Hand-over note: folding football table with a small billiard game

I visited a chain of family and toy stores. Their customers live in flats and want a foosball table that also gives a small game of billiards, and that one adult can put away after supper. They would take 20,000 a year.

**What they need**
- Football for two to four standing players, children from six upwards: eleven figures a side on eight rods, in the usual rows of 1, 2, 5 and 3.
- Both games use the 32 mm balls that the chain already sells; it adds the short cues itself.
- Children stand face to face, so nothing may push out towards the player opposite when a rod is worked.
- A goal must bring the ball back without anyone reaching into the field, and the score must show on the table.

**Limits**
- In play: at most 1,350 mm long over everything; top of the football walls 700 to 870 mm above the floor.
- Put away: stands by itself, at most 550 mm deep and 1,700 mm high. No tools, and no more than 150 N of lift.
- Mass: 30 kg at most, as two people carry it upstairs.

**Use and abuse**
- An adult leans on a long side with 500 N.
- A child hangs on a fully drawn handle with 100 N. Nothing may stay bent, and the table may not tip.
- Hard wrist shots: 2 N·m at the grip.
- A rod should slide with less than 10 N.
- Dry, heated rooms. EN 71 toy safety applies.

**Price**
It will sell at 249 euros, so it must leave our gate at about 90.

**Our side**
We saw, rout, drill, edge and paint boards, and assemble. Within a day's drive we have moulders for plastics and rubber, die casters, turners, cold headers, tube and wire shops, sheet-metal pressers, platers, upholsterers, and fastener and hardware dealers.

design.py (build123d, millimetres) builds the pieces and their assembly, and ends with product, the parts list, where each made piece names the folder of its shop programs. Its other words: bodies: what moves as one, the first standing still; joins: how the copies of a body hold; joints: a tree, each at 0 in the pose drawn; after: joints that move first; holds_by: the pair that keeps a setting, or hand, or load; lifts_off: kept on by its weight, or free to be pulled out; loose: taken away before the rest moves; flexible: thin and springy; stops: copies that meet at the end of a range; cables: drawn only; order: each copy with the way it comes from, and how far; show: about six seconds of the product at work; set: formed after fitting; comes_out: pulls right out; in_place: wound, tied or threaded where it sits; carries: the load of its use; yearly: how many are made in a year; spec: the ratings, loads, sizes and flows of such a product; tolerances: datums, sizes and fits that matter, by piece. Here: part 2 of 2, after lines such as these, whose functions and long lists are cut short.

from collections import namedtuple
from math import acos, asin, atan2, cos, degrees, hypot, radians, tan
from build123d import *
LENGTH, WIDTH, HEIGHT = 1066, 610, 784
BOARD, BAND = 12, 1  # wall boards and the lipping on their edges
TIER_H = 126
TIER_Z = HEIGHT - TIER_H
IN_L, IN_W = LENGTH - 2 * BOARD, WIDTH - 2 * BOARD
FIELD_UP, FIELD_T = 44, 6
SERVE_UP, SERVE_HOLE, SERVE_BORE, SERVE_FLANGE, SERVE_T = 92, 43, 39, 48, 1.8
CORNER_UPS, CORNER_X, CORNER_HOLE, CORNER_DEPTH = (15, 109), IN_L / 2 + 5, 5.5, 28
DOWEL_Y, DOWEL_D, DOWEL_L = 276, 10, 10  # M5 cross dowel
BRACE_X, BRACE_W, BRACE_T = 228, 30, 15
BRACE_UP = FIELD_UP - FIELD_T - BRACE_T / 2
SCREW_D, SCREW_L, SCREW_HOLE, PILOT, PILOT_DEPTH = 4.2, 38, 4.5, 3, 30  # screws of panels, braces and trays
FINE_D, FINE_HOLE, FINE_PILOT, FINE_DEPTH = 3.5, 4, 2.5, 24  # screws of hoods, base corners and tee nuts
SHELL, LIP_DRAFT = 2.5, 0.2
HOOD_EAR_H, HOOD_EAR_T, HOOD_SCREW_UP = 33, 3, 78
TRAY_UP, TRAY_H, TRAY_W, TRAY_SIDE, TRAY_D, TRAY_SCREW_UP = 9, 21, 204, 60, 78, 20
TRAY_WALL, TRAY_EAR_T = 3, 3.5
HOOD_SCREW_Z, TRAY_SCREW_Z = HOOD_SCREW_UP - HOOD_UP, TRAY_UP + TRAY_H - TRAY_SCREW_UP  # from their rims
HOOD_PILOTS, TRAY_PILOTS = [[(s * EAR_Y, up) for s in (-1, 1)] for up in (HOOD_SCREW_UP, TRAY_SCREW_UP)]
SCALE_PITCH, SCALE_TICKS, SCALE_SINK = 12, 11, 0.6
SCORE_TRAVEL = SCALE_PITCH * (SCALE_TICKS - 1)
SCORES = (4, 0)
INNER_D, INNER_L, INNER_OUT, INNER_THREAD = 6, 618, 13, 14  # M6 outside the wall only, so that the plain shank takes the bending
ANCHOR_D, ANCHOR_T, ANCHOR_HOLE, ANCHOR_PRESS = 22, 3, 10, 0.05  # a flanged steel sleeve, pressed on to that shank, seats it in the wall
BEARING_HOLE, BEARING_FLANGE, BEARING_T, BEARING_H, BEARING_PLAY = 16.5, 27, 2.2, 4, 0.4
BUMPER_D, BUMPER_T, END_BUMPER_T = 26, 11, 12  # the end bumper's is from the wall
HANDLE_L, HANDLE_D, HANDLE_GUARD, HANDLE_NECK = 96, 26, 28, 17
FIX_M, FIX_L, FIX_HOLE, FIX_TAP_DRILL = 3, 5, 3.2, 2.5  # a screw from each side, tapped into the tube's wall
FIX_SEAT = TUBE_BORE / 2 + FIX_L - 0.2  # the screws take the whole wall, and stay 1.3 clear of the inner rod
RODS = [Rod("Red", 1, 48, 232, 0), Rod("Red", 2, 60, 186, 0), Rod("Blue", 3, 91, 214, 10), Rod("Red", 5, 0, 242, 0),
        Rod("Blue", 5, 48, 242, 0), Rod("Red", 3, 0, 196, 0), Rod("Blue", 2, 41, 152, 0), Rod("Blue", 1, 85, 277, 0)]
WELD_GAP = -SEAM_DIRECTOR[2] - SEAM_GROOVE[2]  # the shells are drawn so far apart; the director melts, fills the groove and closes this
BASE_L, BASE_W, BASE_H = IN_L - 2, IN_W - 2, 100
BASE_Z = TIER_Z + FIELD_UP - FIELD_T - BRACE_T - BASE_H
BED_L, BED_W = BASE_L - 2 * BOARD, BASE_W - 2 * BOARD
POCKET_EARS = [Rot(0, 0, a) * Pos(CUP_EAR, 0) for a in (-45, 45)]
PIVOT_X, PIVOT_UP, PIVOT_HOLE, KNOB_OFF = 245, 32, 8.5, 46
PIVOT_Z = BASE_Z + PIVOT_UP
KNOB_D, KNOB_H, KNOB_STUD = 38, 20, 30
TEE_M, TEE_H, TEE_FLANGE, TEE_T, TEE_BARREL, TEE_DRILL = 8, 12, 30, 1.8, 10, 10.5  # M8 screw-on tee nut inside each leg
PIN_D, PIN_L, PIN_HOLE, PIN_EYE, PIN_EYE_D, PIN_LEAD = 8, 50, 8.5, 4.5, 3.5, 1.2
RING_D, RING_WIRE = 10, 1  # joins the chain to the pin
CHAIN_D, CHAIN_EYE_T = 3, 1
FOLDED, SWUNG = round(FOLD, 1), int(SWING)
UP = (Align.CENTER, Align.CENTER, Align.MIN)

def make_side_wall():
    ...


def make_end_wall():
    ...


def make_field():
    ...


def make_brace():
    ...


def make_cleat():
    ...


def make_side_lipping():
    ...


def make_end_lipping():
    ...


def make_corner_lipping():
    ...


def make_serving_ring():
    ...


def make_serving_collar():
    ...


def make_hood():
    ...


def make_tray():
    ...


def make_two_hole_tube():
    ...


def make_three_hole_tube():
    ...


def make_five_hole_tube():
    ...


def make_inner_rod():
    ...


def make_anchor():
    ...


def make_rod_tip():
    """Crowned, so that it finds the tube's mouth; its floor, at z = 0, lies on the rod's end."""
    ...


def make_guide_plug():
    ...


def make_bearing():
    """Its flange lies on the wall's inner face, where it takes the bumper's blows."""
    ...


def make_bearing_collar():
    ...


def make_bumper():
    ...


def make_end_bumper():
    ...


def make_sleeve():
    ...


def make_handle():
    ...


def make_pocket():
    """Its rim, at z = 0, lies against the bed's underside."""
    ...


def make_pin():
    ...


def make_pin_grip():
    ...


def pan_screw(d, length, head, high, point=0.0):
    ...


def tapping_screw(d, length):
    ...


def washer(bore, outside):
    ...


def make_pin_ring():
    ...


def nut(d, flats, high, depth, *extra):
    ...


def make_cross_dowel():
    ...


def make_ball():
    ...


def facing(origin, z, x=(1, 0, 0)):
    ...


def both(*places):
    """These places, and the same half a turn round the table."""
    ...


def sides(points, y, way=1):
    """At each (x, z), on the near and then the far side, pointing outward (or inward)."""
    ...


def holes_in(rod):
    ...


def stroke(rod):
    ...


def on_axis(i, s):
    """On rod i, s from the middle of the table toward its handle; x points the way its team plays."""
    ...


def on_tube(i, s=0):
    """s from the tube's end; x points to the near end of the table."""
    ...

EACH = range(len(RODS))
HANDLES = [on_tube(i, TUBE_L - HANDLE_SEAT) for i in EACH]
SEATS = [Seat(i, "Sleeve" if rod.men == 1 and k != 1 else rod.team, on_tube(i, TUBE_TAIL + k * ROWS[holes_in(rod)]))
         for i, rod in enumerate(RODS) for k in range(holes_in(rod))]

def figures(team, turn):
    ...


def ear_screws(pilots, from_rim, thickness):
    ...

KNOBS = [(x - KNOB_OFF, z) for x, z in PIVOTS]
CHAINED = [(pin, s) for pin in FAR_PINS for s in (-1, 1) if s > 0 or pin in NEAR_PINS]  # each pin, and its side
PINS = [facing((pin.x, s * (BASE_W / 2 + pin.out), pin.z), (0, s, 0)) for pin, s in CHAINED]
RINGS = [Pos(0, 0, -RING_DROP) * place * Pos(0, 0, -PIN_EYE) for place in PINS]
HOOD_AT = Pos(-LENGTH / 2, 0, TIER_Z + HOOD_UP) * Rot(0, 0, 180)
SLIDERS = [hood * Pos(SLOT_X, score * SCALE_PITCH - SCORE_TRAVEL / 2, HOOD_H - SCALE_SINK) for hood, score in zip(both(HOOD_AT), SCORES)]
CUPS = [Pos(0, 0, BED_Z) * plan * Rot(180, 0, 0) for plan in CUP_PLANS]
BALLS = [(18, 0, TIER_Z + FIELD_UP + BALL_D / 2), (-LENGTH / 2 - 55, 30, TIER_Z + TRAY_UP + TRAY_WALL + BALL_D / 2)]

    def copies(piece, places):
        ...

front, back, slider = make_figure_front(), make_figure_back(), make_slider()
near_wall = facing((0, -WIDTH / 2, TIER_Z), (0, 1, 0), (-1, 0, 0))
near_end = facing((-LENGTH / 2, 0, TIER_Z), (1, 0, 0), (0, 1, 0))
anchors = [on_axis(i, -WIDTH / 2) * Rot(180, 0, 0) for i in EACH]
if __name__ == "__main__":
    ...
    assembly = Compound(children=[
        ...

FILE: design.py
        *copies(make_pocket(), CUPS),  # Pocket
        *copies(tapping_screw(2.9, 9.5), [place * ear * Pos(0, 0, SHELL) for place in CUPS for ear in POCKET_EARS]),  # Pocket screw
        *copies(make_pin_grip(), [facing((pin.x, s * (BED_W / 2 + 0.5), pin.z), (0, s, 0)) for pin, s in CHAINED]),  # Pin grip
        *copies(make_pin(), PINS),  # Pin
        *copies(make_pin_ring(), RINGS),  # Pin ring

        *copies(tapping_screw(2.9, 9.5), [facing((pin.anchor, s * (BASE_W / 2 + CHAIN_EYE_T), PIVOT_Z), (0, s, 0)) for pin, s in CHAINED]),  # Chain screw
        *copies(make_side_wall(), both(near_wall)),  # Side wall
        *copies(make_end_wall(), both(near_end)),  # End wall
        *copies(make_side_lipping(), both(Pos(0, (BOARD - WIDTH) / 2, HEIGHT - BAND))),  # Side lipping
        *copies(make_end_lipping(), both(Location(((BOARD - LENGTH) / 2, 0, HEIGHT - BAND), 90))),  # End lipping
        *copies(make_corner_lipping(), both(*[facing((s * (LENGTH / 2 - BAND), (BOARD - WIDTH) / 2, TIER_Z + (TIER_H - BAND) / 2), (s, 0, 0), (0, 0, 1)) for s in (-1, 1)])),  # Corner lipping
        Pos(0, 0, TIER_Z + FIELD_UP - FIELD_T) * make_field(),  # Field-1
        *copies(make_brace(), both(Location((-BRACE_X, 0, BASE_Z + BASE_H), 90))),  # Brace
        *copies(make_cleat(), both(Location(((BRACE_W - IN_L) / 2, 0, BASE_Z + BASE_H), 90))),  # Cleat
        *copies(tapping_screw(SCREW_D, SCREW_L), sides([(s * BRACE_X, TIER_Z + BRACE_UP) for s in (-1, 1)], WIDTH / 2)),  # Brace screw
        *copies(make_cross_dowel(), both(*[near_end * Pos(s * DOWEL_Y, up, BOARD) for s in (-1, 1) for up in CORNER_UPS])),  # Cross dowel
        *copies(pan_screw(5, 35, 9.5, 3.7), sides([(s * CORNER_X, TIER_Z + up) for s in (-1, 1) for up in CORNER_UPS], WIDTH / 2)),  # Corner bolt
        *copies(make_serving_ring(), both(near_wall * Pos(0, SERVE_UP) * Rot(180, 0, 0))),  # Serving ring
        *copies(make_serving_collar(), both(near_wall * Pos(0, SERVE_UP, BOARD))),  # Serving collar
        *copies(make_hood(), both(HOOD_AT)),  # Hood
        *copies(make_tray(), both(Pos(-LENGTH / 2, 0, TIER_Z + TRAY_UP + TRAY_H) * Rot(0, 180, 0))),  # Tray
        *copies(tapping_screw(FINE_D, 11), ear_screws(HOOD_PILOTS, HOOD_SCREW_Z, HOOD_EAR_T)),  # Hood screw
        *copies(tapping_screw(SCREW_D, 13), ear_screws(TRAY_PILOTS, TRAY_SCREW_Z, TRAY_EAR_T)),  # Tray screw
        SLIDERS[0] * slider,  # Red slider-1
        SLIDERS[1] * slider,  # Blue slider-1
        *copies(make_bearing(), [on_axis(i, IN_W / 2) * Rot(180, 0, 0) for i in EACH]),  # Bearing
        *copies(make_bearing_collar(), [on_axis(i, WIDTH / 2) for i in EACH]),  # Bearing collar
        *copies(make_inner_rod(), [on_axis(i, -WIDTH / 2 - INNER_OUT) for i in EACH]),  # Inner rod
        *copies(make_rod_tip(), [on_axis(i, INNER_L - INNER_OUT - WIDTH / 2) for i in EACH]),  # Rod tip
        *copies(make_anchor(), [on_axis(i, -IN_W / 2) for i in EACH]),  # Anchor
        *copies(washer(6.4, 18), anchors),  # Rod washer
        *copies(nut(6, 10, 5.2, 5.2), [place * Pos(0, 0, 1.6) for place in anchors]),  # Rod nut
        *copies(nut(6, 10, 4.8, 7.2, Cylinder(4.75, 7.25, align=UP), Pos(0, 0, 7.25) * Sphere(4.75)), [place * Pos(0, 0, 6.8) for place in anchors]),  # Dome nut
        *copies(make_end_bumper(), [on_axis(i, ANCHOR_T - IN_W / 2) for i in EACH]),  # End bumper
        *copies(make_two_hole_tube(), [on_tube(i) for i in EACH if holes_in(RODS[i]) == 2]),  # Two hole tube
        *copies(make_three_hole_tube(), [on_tube(i) for i in EACH if holes_in(RODS[i]) == 3]),  # Three hole tube
        *copies(make_five_hole_tube(), [on_tube(i) for i in EACH if holes_in(RODS[i]) == 5]),  # Five hole tube
        *copies(make_guide_plug(), [on_tube(i) for i in EACH]),  # Guide plug
        *copies(make_handle(), HANDLES),  # Handle
        *copies(make_bumper(), [on_axis(i, RODS[i].bumper) for i in EACH]),  # Bumper
        *copies(make_sleeve(), [seat.place for seat in SEATS if seat.kind == "Sleeve"]),  # Sleeve
        *copies(front, figures("Red", 0)),  # Red front
        *copies(back, figures("Red", 180)),  # Red back
        *copies(front, figures("Blue", 0)),  # Blue front
        *copies(back, figures("Blue", 180)),  # Blue back
        *copies(pan_screw(FIX_M, FIX_L, 5.6, 2.4), [seat.place * Rot(0, way * 90, 0) * Pos(0, 0, FIX_SEAT + WELD_GAP / 2 * (seat.kind != "Sleeve")) for way in (1, -1) for seat in SEATS]),  # Figure screw
        *copies(make_ball(), [Pos(ball) for ball in BALLS]),  # Ball
    ])


# ---- Product

def named(piece, *numbers):
    return [f"{piece}-{n}" for n in numbers]


def every(piece, count):
    return named(piece, *range(1, count + 1))


def made(material, finish, *names):
    return {name: {"folder": name.lower().replace(" ", "_"), "material": material, "finish": finish} for name in names}


def thread(male, d, pitch, start, end):
    return [{"male": male, "d": d, "pitch": pitch, "from": start, "to": end}]


def put(copies, way, travel):
    return {"put": copies, "from": way, "travel": travel}


def group(name, steps, way, travel):
    return [{"group": name, "steps": steps}, put(["@" + name], way, travel)]


def world(place, local=(0, 0, 0)):
    return [round(v, 3) for v in (place * Pos(local)).position]


def aim(place, local=(0, 0, 1)):
    return [round(b - a, 3) for a, b in zip(world(place), world(place, local))]


def tube_name(i):
    count = holes_in(RODS[i])
    return f"{ {2: 'Two', 3: 'Three', 5: 'Five'}[count]} hole tube-{sum(holes_in(rod) == count for rod in RODS[:i + 1])}"


def seated(k):
    """The sleeve, or the two shells of the figure, at seat k."""
    kind = SEATS[k].kind
    n = sum(seat.kind == kind for seat in SEATS[:k + 1])
    return [f"Sleeve-{n}"] if kind == "Sleeve" else [f"{kind} back-{n}", f"{kind} front-{n}"]


NEAR, FAR, ABOVE, BELOW, LEFT, RIGHT = [0, -1, 0], [0, 1, 0], [0, 0, 1], [0, 0, -1], [-1, 0, 0], [1, 0, 0]
ROD_SEATS = [[k for k, seat in enumerate(SEATS) if seat.rod == i] for i in EACH]
TEAM = {team: [i + 1 for i in EACH if RODS[i].team == team] for team in ("Red", "Blue")}

def figure_screws(i, way):
    return named("Figure screw", *[k + 1 + len(SEATS) * (way < 0) for k in ROD_SEATS[i]])


def seat_steps(k, way):
    first, *front = seated(k)
    if not front:
        return [put([first], way, 500)]
    return group(f"figure {k + 1}", [{"put": [first]}, put(front, aim(on_axis(SEATS[k].rod, 0), (1, 0, 0)), 10)], way, 500)


def rod_steps(i):
    """The whole telescope is built on the bench."""
    hand, n = aim(on_tube(i)), i + 1
    tail = [-v for v in hand]
    inner = [{"put": [f"Inner rod-{n}"]}, put([f"Anchor-{n}"], tail, 35), put([f"End bumper-{n}"], hand, INNER_L),
             put([f"Guide plug-{n}"], hand, INNER_L), put([f"Rod tip-{n}"], hand, 20)]
    return group(f"rod {n}", [
        {"put": [tube_name(i)]}, *[step for k in reversed(ROD_SEATS[i]) for step in seat_steps(k, tail)],
        *group(f"inner rod {n}", inner, tail, INNER_L), *[put(figure_screws(i, way), aim(on_tube(i), (way, 0, 0)), 15) for way in (1, -1)],
        put([f"Bumper-{n}"], hand, 400), put([f"Bearing-{n}"], hand, 400)], NEAR, 800)


def wall_steps(n, out, into):
    return [{"put": [f"Side wall-{n}"]}, put(named("Corner lipping", 2 * n - 1), LEFT if n == 1 else RIGHT, 10),
            put(named("Corner lipping", 2 * n), RIGHT if n == 1 else LEFT, 10), put([f"Side lipping-{n}"], ABOVE, 10),
            put([f"Serving ring-{n}"], out, 25), put([f"Serving collar-{n}"], into, 10)]


def closing_steps():
    """The near wall goes on while the inner rods are pushed into their tubes and the bearings slid back; each is then drawn into its own hole."""
    slid = named("Bearing", *TEAM["Red"]) + [copy for piece in ("Inner rod", "Rod tip", "Anchor", "End bumper") for copy in named(piece, *TEAM["Blue"])]
    build, fit = group("near wall", wall_steps(1, NEAR, FAR), NEAR, 250)
    return [build, {**fit, "aside": {copy: [0, 30, 0] for copy in slid}}]


def end_steps(n, out, into):
    return [{"put": [f"End wall-{n}"]}, put([f"End lipping-{n}"], ABOVE, 10), put([f"Cleat-{n}"], into, 10),
            put(named("Cross dowel", *range(4 * n - 3, 4 * n + 1)), into, 15)]


def goal_steps(n, team, out):
    return [*group(f"hood {n}", [{"put": [f"Hood-{n}"]}, put([f"{team} slider-1"], ABOVE, 12)], out, 30), put([f"Tray-{n}"], out, 20),
            put(named("Hood screw", 2 * n - 1, 2 * n) + named("Tray screw", 2 * n - 1, 2 * n), out, 15)]


def base_side_steps(wall, left, right, grips, dowels, into):
    return [{"put": [wall]}, put([f"Base lipping-{left}"], LEFT, 10), put([f"Base lipping-{right}"], RIGHT, 10),
            put(named("Pin grip", *grips) + named("Wood dowel", *dowels), into, 15)]


def both_sides(piece, near, far, travel, way=1):
    return [put(named(piece, *near), [0, -way, 0], travel), put(named(piece, *far), [0, way, 0], travel)]


def tee_screws(n):
    return named("Tee nut screw", *range(3 * n - 2, 3 * n + 1))


def tee_steps(near, far):
    return [*both_sides("Tee nut", [near], [far], 15, -1), put(tee_screws(near), FAR, 20), put(tee_screws(far), NEAR, 20),
            *both_sides("Pivot pad", [near], [far], 20)]


def pushed_back(rod, pull):
    """How far the loose bumper moves along its tube until it lies on the bearing, when the rod is pulled so far."""
    return IN_W / 2 - BEARING_H - BUMPER_T - rod.bumper - pull


def play(**pulls):
    moves = {}
    for name, pull in pulls.items():
        n = int(name[3:])
        moves |= {f"rod {n}.slide": pull, f"bumper {n}": min(0, pushed_back(RODS[n - 1], pull))}
    return moves


def chain(n):
    """From pin n's ring, down in a loop and up to its screw."""
    (pin, out), (x, y, z) = CHAINED[n], world(Pos(0, 0, -RING_D / 2) * RINGS[n])
    wall, run = out * (BASE_W + CHAIN_D) / 2, pin.anchor - x
    low = [x + run / 2, (y + wall) / 2, PIVOT_Z - pin.sag]
    fall = [[f"pin {n + 1}", [x, y, z], BELOW], ["base", [x + run / 8, y - (y - wall) / 8, (z + 2 * low[2]) / 3], [0.2, -0.1 * out, -1]]]
    return {"d": CHAIN_D, "finish": "nickel", "through": [*fall, ["base", low, [run, wall - y, 0]], ["base", [pin.anchor, wall, PIVOT_Z], ABOVE]]}


KNOB_OUT = 360 * 25  # degrees that take a stud out of its tee nut and the wall
DRAWN = {f"pin {n + 1}": PIN_L - pin.out - BOARD + 1 for n, (pin, _) in enumerate(CHAINED)}  # clear of the legs, and still in their grips
UNLOCKED = {"knob 2": KNOB_OUT, "knob 4": KNOB_OUT, "pin 3": DRAWN["pin 3"], "pin 4": DRAWN["pin 4"]}
LEGS_FREE = {**UNLOCKED, "knob 1": KNOB_OUT, "knob 3": KNOB_OUT, "pin 5": DRAWN["pin 5"]}
PASS, PASS_ANGLE, KICK_ANGLE = 43, 27, 19.5
BLACK, STEEL = "black plastic", "blackened steel"

product = {
    "name": "Folding football table",
    "yearly": 20000,
    "pieces": {
        **made("MDF", "#f2c274 beech", "Side wall", "End wall", "Near base side", "Far base side", "Base end", "Rail", "End rail"),  # bought faced with wood-grain foil
        **made("MDF", "black paint", "L leg", "Straight leg", "Cross panel"),
        **made("MDF", "#4f9a48 paint", "Field"),
        **made("MDF", "MDF", "Brace", "Cleat", "Bed"),
        **made("PVC", BLACK, "Side lipping", "End lipping", "Corner lipping", "Base lipping"),
        **made("felt", "green felt", "Cloth"),
        **made("rubber NR", "black rubber", "Bumper", "End bumper", "Pin grip"),
        **made("rubber NR", "green rubber", "Cushion", "End cushion"),
        **made("ABS", BLACK, "Hood", "Serving ring", "Serving collar", "Sleeve"),
        **made("PC-ABS", BLACK, "Tray"),
        **made("PP", BLACK, "Pocket"),
        **made("TPE", BLACK, "Handle"),
        **made("acetal (POM)", BLACK, "Bearing", "Bearing collar", "Guide plug", "Rod tip", "Pivot pad"),
        **made("mild steel S235", "chrome", "Pin"),
        **{name: {**piece, "set": True} for name, piece in made("alloy steel 25CrMo4", "chrome", "Two hole tube", "Three hole tube", "Five hole tube").items()},  # bought quenched and tempered
        **made("cold-heading steel C10C", STEEL, "Anchor"),
        "Inner rod": {"folder": "inner_rod", "material": "alloy steel 42CrMo4", "finish": "chrome",  # bought quenched and tempered, under 39 HRC
                      "threads": thread(True, 6, 1, [0, 0, 0], [0, 0, INNER_THREAD])},
        **{f"{team} {half}": {"folder": f"figure_{half}", "material": "ABS", "finish": f"{colour} plastic"}
           for team, colour in (("Red", "#e01818"), ("Blue", "#0c56b4")) for half in ("front", "back")},
        **{f"{team} slider": {"folder": "slider", "material": "acetal (POM)", "finish": f"{colour} plastic", "flexible": True}
           for team, colour in (("Red", "#e01818"), ("Blue", "#0c56b4"))},
        **{name: {"bought": size, "finish": STEEL} for name, size in {  # the corner bolts have a thread-locking patch
            "Panel screw": "TAPPING 4.2x38", "Base screw": "TAPPING 3.5x32", "Brace screw": "TAPPING 4.2x38", "Hood screw": "TAPPING 3.5x11",
            "Corner bolt": "ISO7045 M5x35", "Pivot bolt": "ISO7380 M8x45", "Pivot washer": "ISO7089 M8", "Rod nut": "ISO4032 M6",
            "Dome nut": "DIN1587 M6", "Tray screw": "TAPPING 4.2x13"}.items()},
        **{name: {"bought": size} for name, size in {
            "Tee nut screw": "WOOD 3.5x14", "Pocket screw": "TAPPING 2.9x9.5", "Chain screw": "TAPPING 2.9x9.5",
            "Pivot nut": "ISO7040 M8", "Figure screw": "ISO7045 M3x5"}.items()},  # the figure screws have a thread-locking patch
        "Rod washer": {"bought": "large washer ISO7093 M6, 18 x 1.6", "material": "mild steel", "finish": STEEL, "grams": 2.8},
        "Wood dowel": {"bought": "wood dowel 6 x 30, beech, plain", "material": "beech", "finish": "beech", "grams": 0.59},
        "Pin ring": {"bought": "jump ring 10, wire 1, nickel plated", "material": "steel", "finish": "nickel", "grams": 0.2},
        "Cross dowel": {"bought": "cross dowel barrel nut M5, 10 x 10, slotted, steel", "material": "mild steel S235", "finish": STEEL,
                        "grams": 4.9, "threads": thread(False, 5, 0.8, [-5, 0, -5], [5, 0, -5])},
        "Tee nut": {"bought": "screw-on tee nut M8 x 12, flange 30, steel", "material": "mild steel", "finish": "zinc steel", "grams": 11.4,
                    "threads": thread(False, TEE_M, 1.25, [0, 0, TEE_T - TEE_H], [0, 0, TEE_T])},
        "Star knob": {"bought": "star knob 38, five lobes, M8x30 stud", "material": "PA6-GF30", "finish": BLACK,
                      "grams": 30, "threads": thread(True, 8, 1.25, [0, 0, 0], [0, 0, -KNOB_STUD])},
        "Ball": {"bought": "table football ball 32 mm", "material": "ABS", "finish": "white plastic", "grams": 17},
    },
    "bodies": {
        "stand": every("L leg", 2) + named("Cross panel", 2, 3) + named("Panel screw", 3, 4, 5, 6, 9, 10, 11, 12)
        + named("Pivot pad", 2, 4) + named("Tee nut", 2, 4) + tee_screws(2) + tee_screws(4),
        "legs": every("Straight leg", 2) + ["Cross panel-1"] + named("Panel screw", 1, 2, 7, 8)
        + named("Pivot pad", 1, 3) + named("Tee nut", 1, 3) + tee_screws(1) + tee_screws(3),
        "base": [copy for piece, count in {
            "Near base side": 1, "Far base side": 1, "Base end": 2, "Base lipping": 4, "Base screw": 4, "Wood dowel": 8, "Bed": 1, "Cloth": 1,
            "Rail": 4, "End rail": 2, "Cushion": 4, "End cushion": 2, "Pocket": 6, "Pocket screw": 12, "Pin grip": 5, "Chain screw": 5,
            "Pivot bolt": 4, "Pivot washer": 8, "Pivot nut": 4}.items()
            for copy in every(piece, count)],
        "tier": ["Ball-2"] + [copy for piece, count in {
            "Side wall": 2, "End wall": 2, "Side lipping": 2, "End lipping": 2, "Corner lipping": 4, "Field": 1, "Brace": 2, "Cleat": 2,
            "Brace screw": 4, "Cross dowel": 8, "Corner bolt": 8, "Serving ring": 2, "Serving collar": 2, "Hood": 2, "Tray": 2, "Hood screw": 4, "Tray screw": 4,
            "Bearing": 8, "Bearing collar": 8, "Inner rod": 8, "Rod tip": 8, "Anchor": 8, "Rod washer": 8, "Rod nut": 8, "Dome nut": 8, "End bumper": 8}.items()
            for copy in every(piece, count)],
        **{f"rod {i + 1}": [tube_name(i), f"Guide plug-{i + 1}", f"Handle-{i + 1}"]
           + [copy for k in ROD_SEATS[i] for copy in seated(k)] + figure_screws(i, 1) + figure_screws(i, -1) for i in EACH},
        **{f"bumper {i + 1}": [f"Bumper-{i + 1}"] for i in EACH},
        **{f"knob {n}": [f"Star knob-{n}"] for n in range(1, 5)},
        **{f"pin {n}": [f"Pin-{n}", f"Pin ring-{n}"] for n in range(1, 6)},
        "red score": ["Red slider-1"], "blue score": ["Blue slider-1"], "ball": ["Ball-1"],
    },
    "joins": [
        *[[f"{piece} lipping-{n}", f"{piece} wall-{n}", "glue"] for piece in ("Side", "End") for n in (1, 2)],
        *[[f"Corner lipping-{n}", f"Side wall-{(n + 1) // 2}", "glue"] for n in range(1, 5)],
        *[[f"Base lipping-{n}", "Near base side-1" if n < 3 else "Far base side-1", "glue"] for n in range(1, 5)],
        *[[f"Pin grip-{n + 1}", "Near base side-1" if s < 0 else "Far base side-1", "glue"] for n, (_, s) in enumerate(CHAINED)],
        *[[f"Pin ring-{n}", f"Pin-{n}", "linked"] for n in range(1, 6)],
        *[[f"Wood dowel-{n + 1}", board, "glue"] for n in range(8) for board in (("Near base side-1", "Far base side-1")[n // 4], f"Base end-{n // 2 % 2 + 1}")],
        *[[f"Cleat-{n}", f"End wall-{n}", "glue"] for n in (1, 2)],
        ["Cloth-1", "Bed-1", "glue"],
        ["Ball-2", "Tray-1", "rests"],  # both balls are taken out before the table is folded
        *[[f"Rail-{n}", "Near base side-1" if n < 3 else "Far base side-1", "glue"] for n in range(1, 5)],
        *[[f"End rail-{n}", f"Base end-{3 - n}", "glue"] for n in (1, 2)],
        *[[*pair, "glue"] for pair in zip(every("Cushion", 4) + every("End cushion", 2), every("Rail", 4) + every("End rail", 2))],
        *[[f"Serving ring-{n}", f"{piece}-{n}", how] for n in (1, 2) for piece, how in (("Side wall", "press"), ("Serving collar", "snap"))],
        *[[f"Bearing-{i + 1}", f"Side wall-{1 if RODS[i].team == 'Red' else 2}", "press"] for i in EACH],
        *[[f"Bearing collar-{i + 1}", f"Bearing-{i + 1}", "snap"] for i in EACH],
        *[[f"{piece}-{i + 1}", f"Inner rod-{i + 1}", "press"] for i in EACH for piece in ("Anchor", "End bumper", "Rod tip")],
        *[[*seated(k), "weld"] for k, seat in enumerate(SEATS) if seat.kind != "Sleeve"],  # ultrasonic
        *[[f"{piece}-{i + 1}", tube_name(i), how] for i in EACH for piece, how in (("Guide plug", "crimp"), ("Handle", "press"))],
    ],
    "joints": [
        {"name": "fold", "type": "hinge", "on": "stand", "moves": "base", "at": [PIVOT_X, 0, PIVOT_Z], "axis": FAR, "range": [0, FOLDED],
         "after": UNLOCKED, "holds_by": ["Star knob-2", "Near base side-1"]},  # two knobs hold it open, and pins 3 and 4 folded
        {"name": "swing", "type": "hinge", "on": "base", "moves": "legs", "at": [-PIVOT_X, 0, PIVOT_Z], "axis": NEAR, "range": [0, SWUNG],
         "after": {**LEGS_FREE, "fold": FOLDED}, "holds_by": ["Star knob-1", "Near base side-1"]},  # two knobs hold it open, and pin 5 folded
        # A knob that is screwed out is laid aside, and doesn't follow its leg
        *[{"name": f"knob {n + 1}", "type": "screw", "on": ("legs", "stand")[n % 2], "moves": f"knob {n + 1}", "at": world(place), "axis": aim(place), "pitch": 1.25,
           "range": [0, KNOB_OUT], "comes_out": True} for n, place in enumerate(sides(KNOBS, BASE_W / 2))],
        *[{"name": f"pin {n + 1}", "type": "slide", "on": "base", "moves": f"pin {n + 1}", "at": world(place), "axis": aim(place),
           "range": [0, PIN_L], "comes_out": True, "holds_by": [f"Pin-{n + 1}", f"Pin grip-{n + 1}"]} for n, place in enumerate(PINS)],
        {"name": "lift", "type": "slide", "on": "base", "moves": "tier", "at": [0, 0, TIER_Z], "axis": ABOVE, "range": [0, 100],
         "after": {"pin 1": PIN_L, "pin 2": PIN_L}, "comes_out": True, "lifts_off": True},
        *[{"name": f"rod {i + 1}", "type": "turn-slide", "on": "tier", "moves": f"rod {i + 1}", "at": world(on_axis(i, 0)), "axis": aim(on_axis(i, 0)),
           "range": [-rod.drawn, stroke(rod) - rod.drawn], "after": {f"bumper {i + 1}": pushed_back(rod, stroke(rod) - rod.drawn)}} for i, rod in enumerate(RODS)],
        # A bumper is loose on its tube, free to turn too, and the bearing pushes it back as the rod is pulled
        *[{"name": f"bumper {i + 1}", "type": "slide", "on": f"rod {i + 1}", "moves": f"bumper {i + 1}", "at": world(on_axis(i, rod.bumper)),
           "axis": aim(on_axis(i, 0)), "range": [pushed_back(rod, stroke(rod) - rod.drawn), pushed_back(rod, 0)]}
          for i, rod in enumerate(RODS)],
        *[{"name": f"{team} score", "type": "slide", "on": "tier", "moves": f"{team} score", "at": world(place), "axis": aim(place, (0, 1, 0)),
           "range": [-score * SCALE_PITCH, SCORE_TRAVEL - score * SCALE_PITCH], "holds_by": [f"{team.title()} slider-1", f"Hood-{n + 1}"]}
          for n, (team, place, score) in enumerate(zip(("red", "blue"), SLIDERS, SCORES))],
        {"name": "ball", "type": "slide", "on": "tier", "moves": "ball", "at": list(BALLS[0]), "axis": RIGHT, "range": [-PASS, LENGTH / 2 - BALLS[0][0]],
         "after": play(rod5=-40, rod8=-80), "loose": True},
    ],
    "stops": [
        {"joint": "fold", "at": FOLDED, "between": ["Base end-2", "L leg-1"]},
        {"joint": "swing", "at": SWUNG, "between": ["Straight leg-1", "L leg-1"]},
    ],
    "cables": [chain(n) for n in range(len(PINS))],
    "order": [
        {"put": ["L leg-2"]}, put(named("Cross panel", 2, 3), NEAR, 20), put(["L leg-1"], NEAR, 20),
        *both_sides("Panel screw", range(3, 7), range(9, 13), 50), *tee_steps(2, 4),
        *group("base", [
            *base_side_steps("Far base side-1", 4, 3, (2, 4, 5), range(5, 9), NEAR), put(every("Base end", 2), NEAR, 30),
            *group("bed", [{"put": ["Bed-1"]}, put(["Cloth-1"], ABOVE, 10), put(every("Pocket", 6), BELOW, 20), put(every("Pocket screw", 12), BELOW, 60)], NEAR, BED_W + 20),
            *group("near side", base_side_steps("Near base side-1", 1, 2, (1, 3), range(1, 5), FAR), NEAR, 30), *both_sides("Base screw", (1, 2), (3, 4), 50),
            put(every("Rail", 4) + every("End rail", 2), ABOVE, 40), put(every("Cushion", 4) + every("End cushion", 2), ABOVE, 40)], ABOVE, 100),
        *group("legs", [{"put": ["Straight leg-2"]}, put(["Cross panel-1"], NEAR, 20), put(["Straight leg-1"], NEAR, 20),
                        *both_sides("Panel screw", (1, 2), (7, 8), 50), *tee_steps(1, 3)], BELOW, 80),
        *both_sides("Pivot washer", (1, 2), (3, 4), 10), *both_sides("Pivot bolt", (1, 2), (3, 4), 50),
        *both_sides("Pivot washer", (5, 6), (7, 8), 20, -1), *both_sides("Pivot nut", (1, 2), (3, 4), 20, -1), *both_sides("Star knob", (1, 2), (3, 4), 40),
        *group("tier", [
            *wall_steps(2, FAR, NEAR),
            *group("near end", end_steps(1, LEFT, RIGHT), NEAR, 20), *group("far end", end_steps(2, RIGHT, LEFT), NEAR, 20),
            put(every("Brace", 2), NEAR, 20), put(named("Corner bolt", 5, 6, 7, 8), FAR, 40), put(named("Brace screw", 3, 4), FAR, 50),
            put(["Field-1"], NEAR, IN_W + 20), *[step for i in EACH for step in rod_steps(i)], *closing_steps(),
            put(every("Corner bolt", 4), NEAR, 40), put(every("Brace screw", 2), NEAR, 50),
            *[step for piece in ("Rod washer", "Rod nut", "Dome nut") for step in both_sides(piece, TEAM["Blue"], TEAM["Red"], 20)],
            *both_sides("Bearing collar", TEAM["Red"], TEAM["Blue"], 240), *both_sides("Handle", TEAM["Red"], TEAM["Blue"], HANDLE_L),
            *goal_steps(1, "Red", LEFT), *goal_steps(2, "Blue", RIGHT),
        ], ABOVE, 60),
        *both_sides("Pin", (1, 3), (2, 4, 5), PIN_L), {"put": every("Pin ring", 5), "in_place": "opened"}, *both_sides("Chain screw", (1, 3), (2, 4, 5), 15),
        put(["Ball-1"], ABOVE, 120), put(["Ball-2"], [-0.28, 0, 0.96], 80),
    ],
    "show": [
        {"move": {**play(rod2=150, rod3=-80, rod4=45.5, rod5=-2.5, rod7=-40, rod8=-80), "rod 4.turn": -40, "rod 5.turn": PASS_ANGLE}, "seconds": 1},
        {"move": {"ball": -PASS, "rod 5.turn": 70, "rod 2.turn": 360}, "seconds": 0.5},
        {"move": {"rod 4.turn": KICK_ANGLE, **play(rod5=-40)}, "seconds": 0.3},
        {"move": {"ball": LENGTH / 2 - BALLS[0][0], "rod 4.turn": 70, **play(rod1=80)}, "seconds": 1},
        {"move": {"red score": SCALE_PITCH, "rod 4.turn": 0, "rod 5.turn": 0}, "seconds": 0.5},
        {"move": LEGS_FREE, "seconds": 0.6},
        {"move": {"fold": FOLDED}, "seconds": 1.5},
        {"move": {"swing": SWUNG}, "seconds": 0.8},
        {"move": {"pin 3": 0, "pin 4": 0, "pin 5": 0}, "seconds": 0.3},
    ],
    "tolerances": {"Rod tip": {"features": [{"at": [0, 0, -1], "size": [-0.09, 0.02]}]}},  # its seat is tight on the thinnest inner rod
    "spec": {"size": [1222, None, 809], "grams": 27000,
             # Handle-2 has the longest stroke: pulled right out, 100 N gives 320 MPa in its tube
             "loads": [{"on": "Handle-2", "newtons": 100, "way": BELOW}, {"joint": "rod 4.turn", "newton_metres": 2}]},
    "carries": [{"on": every("Side wall", 2), "newtons": 500}],
}
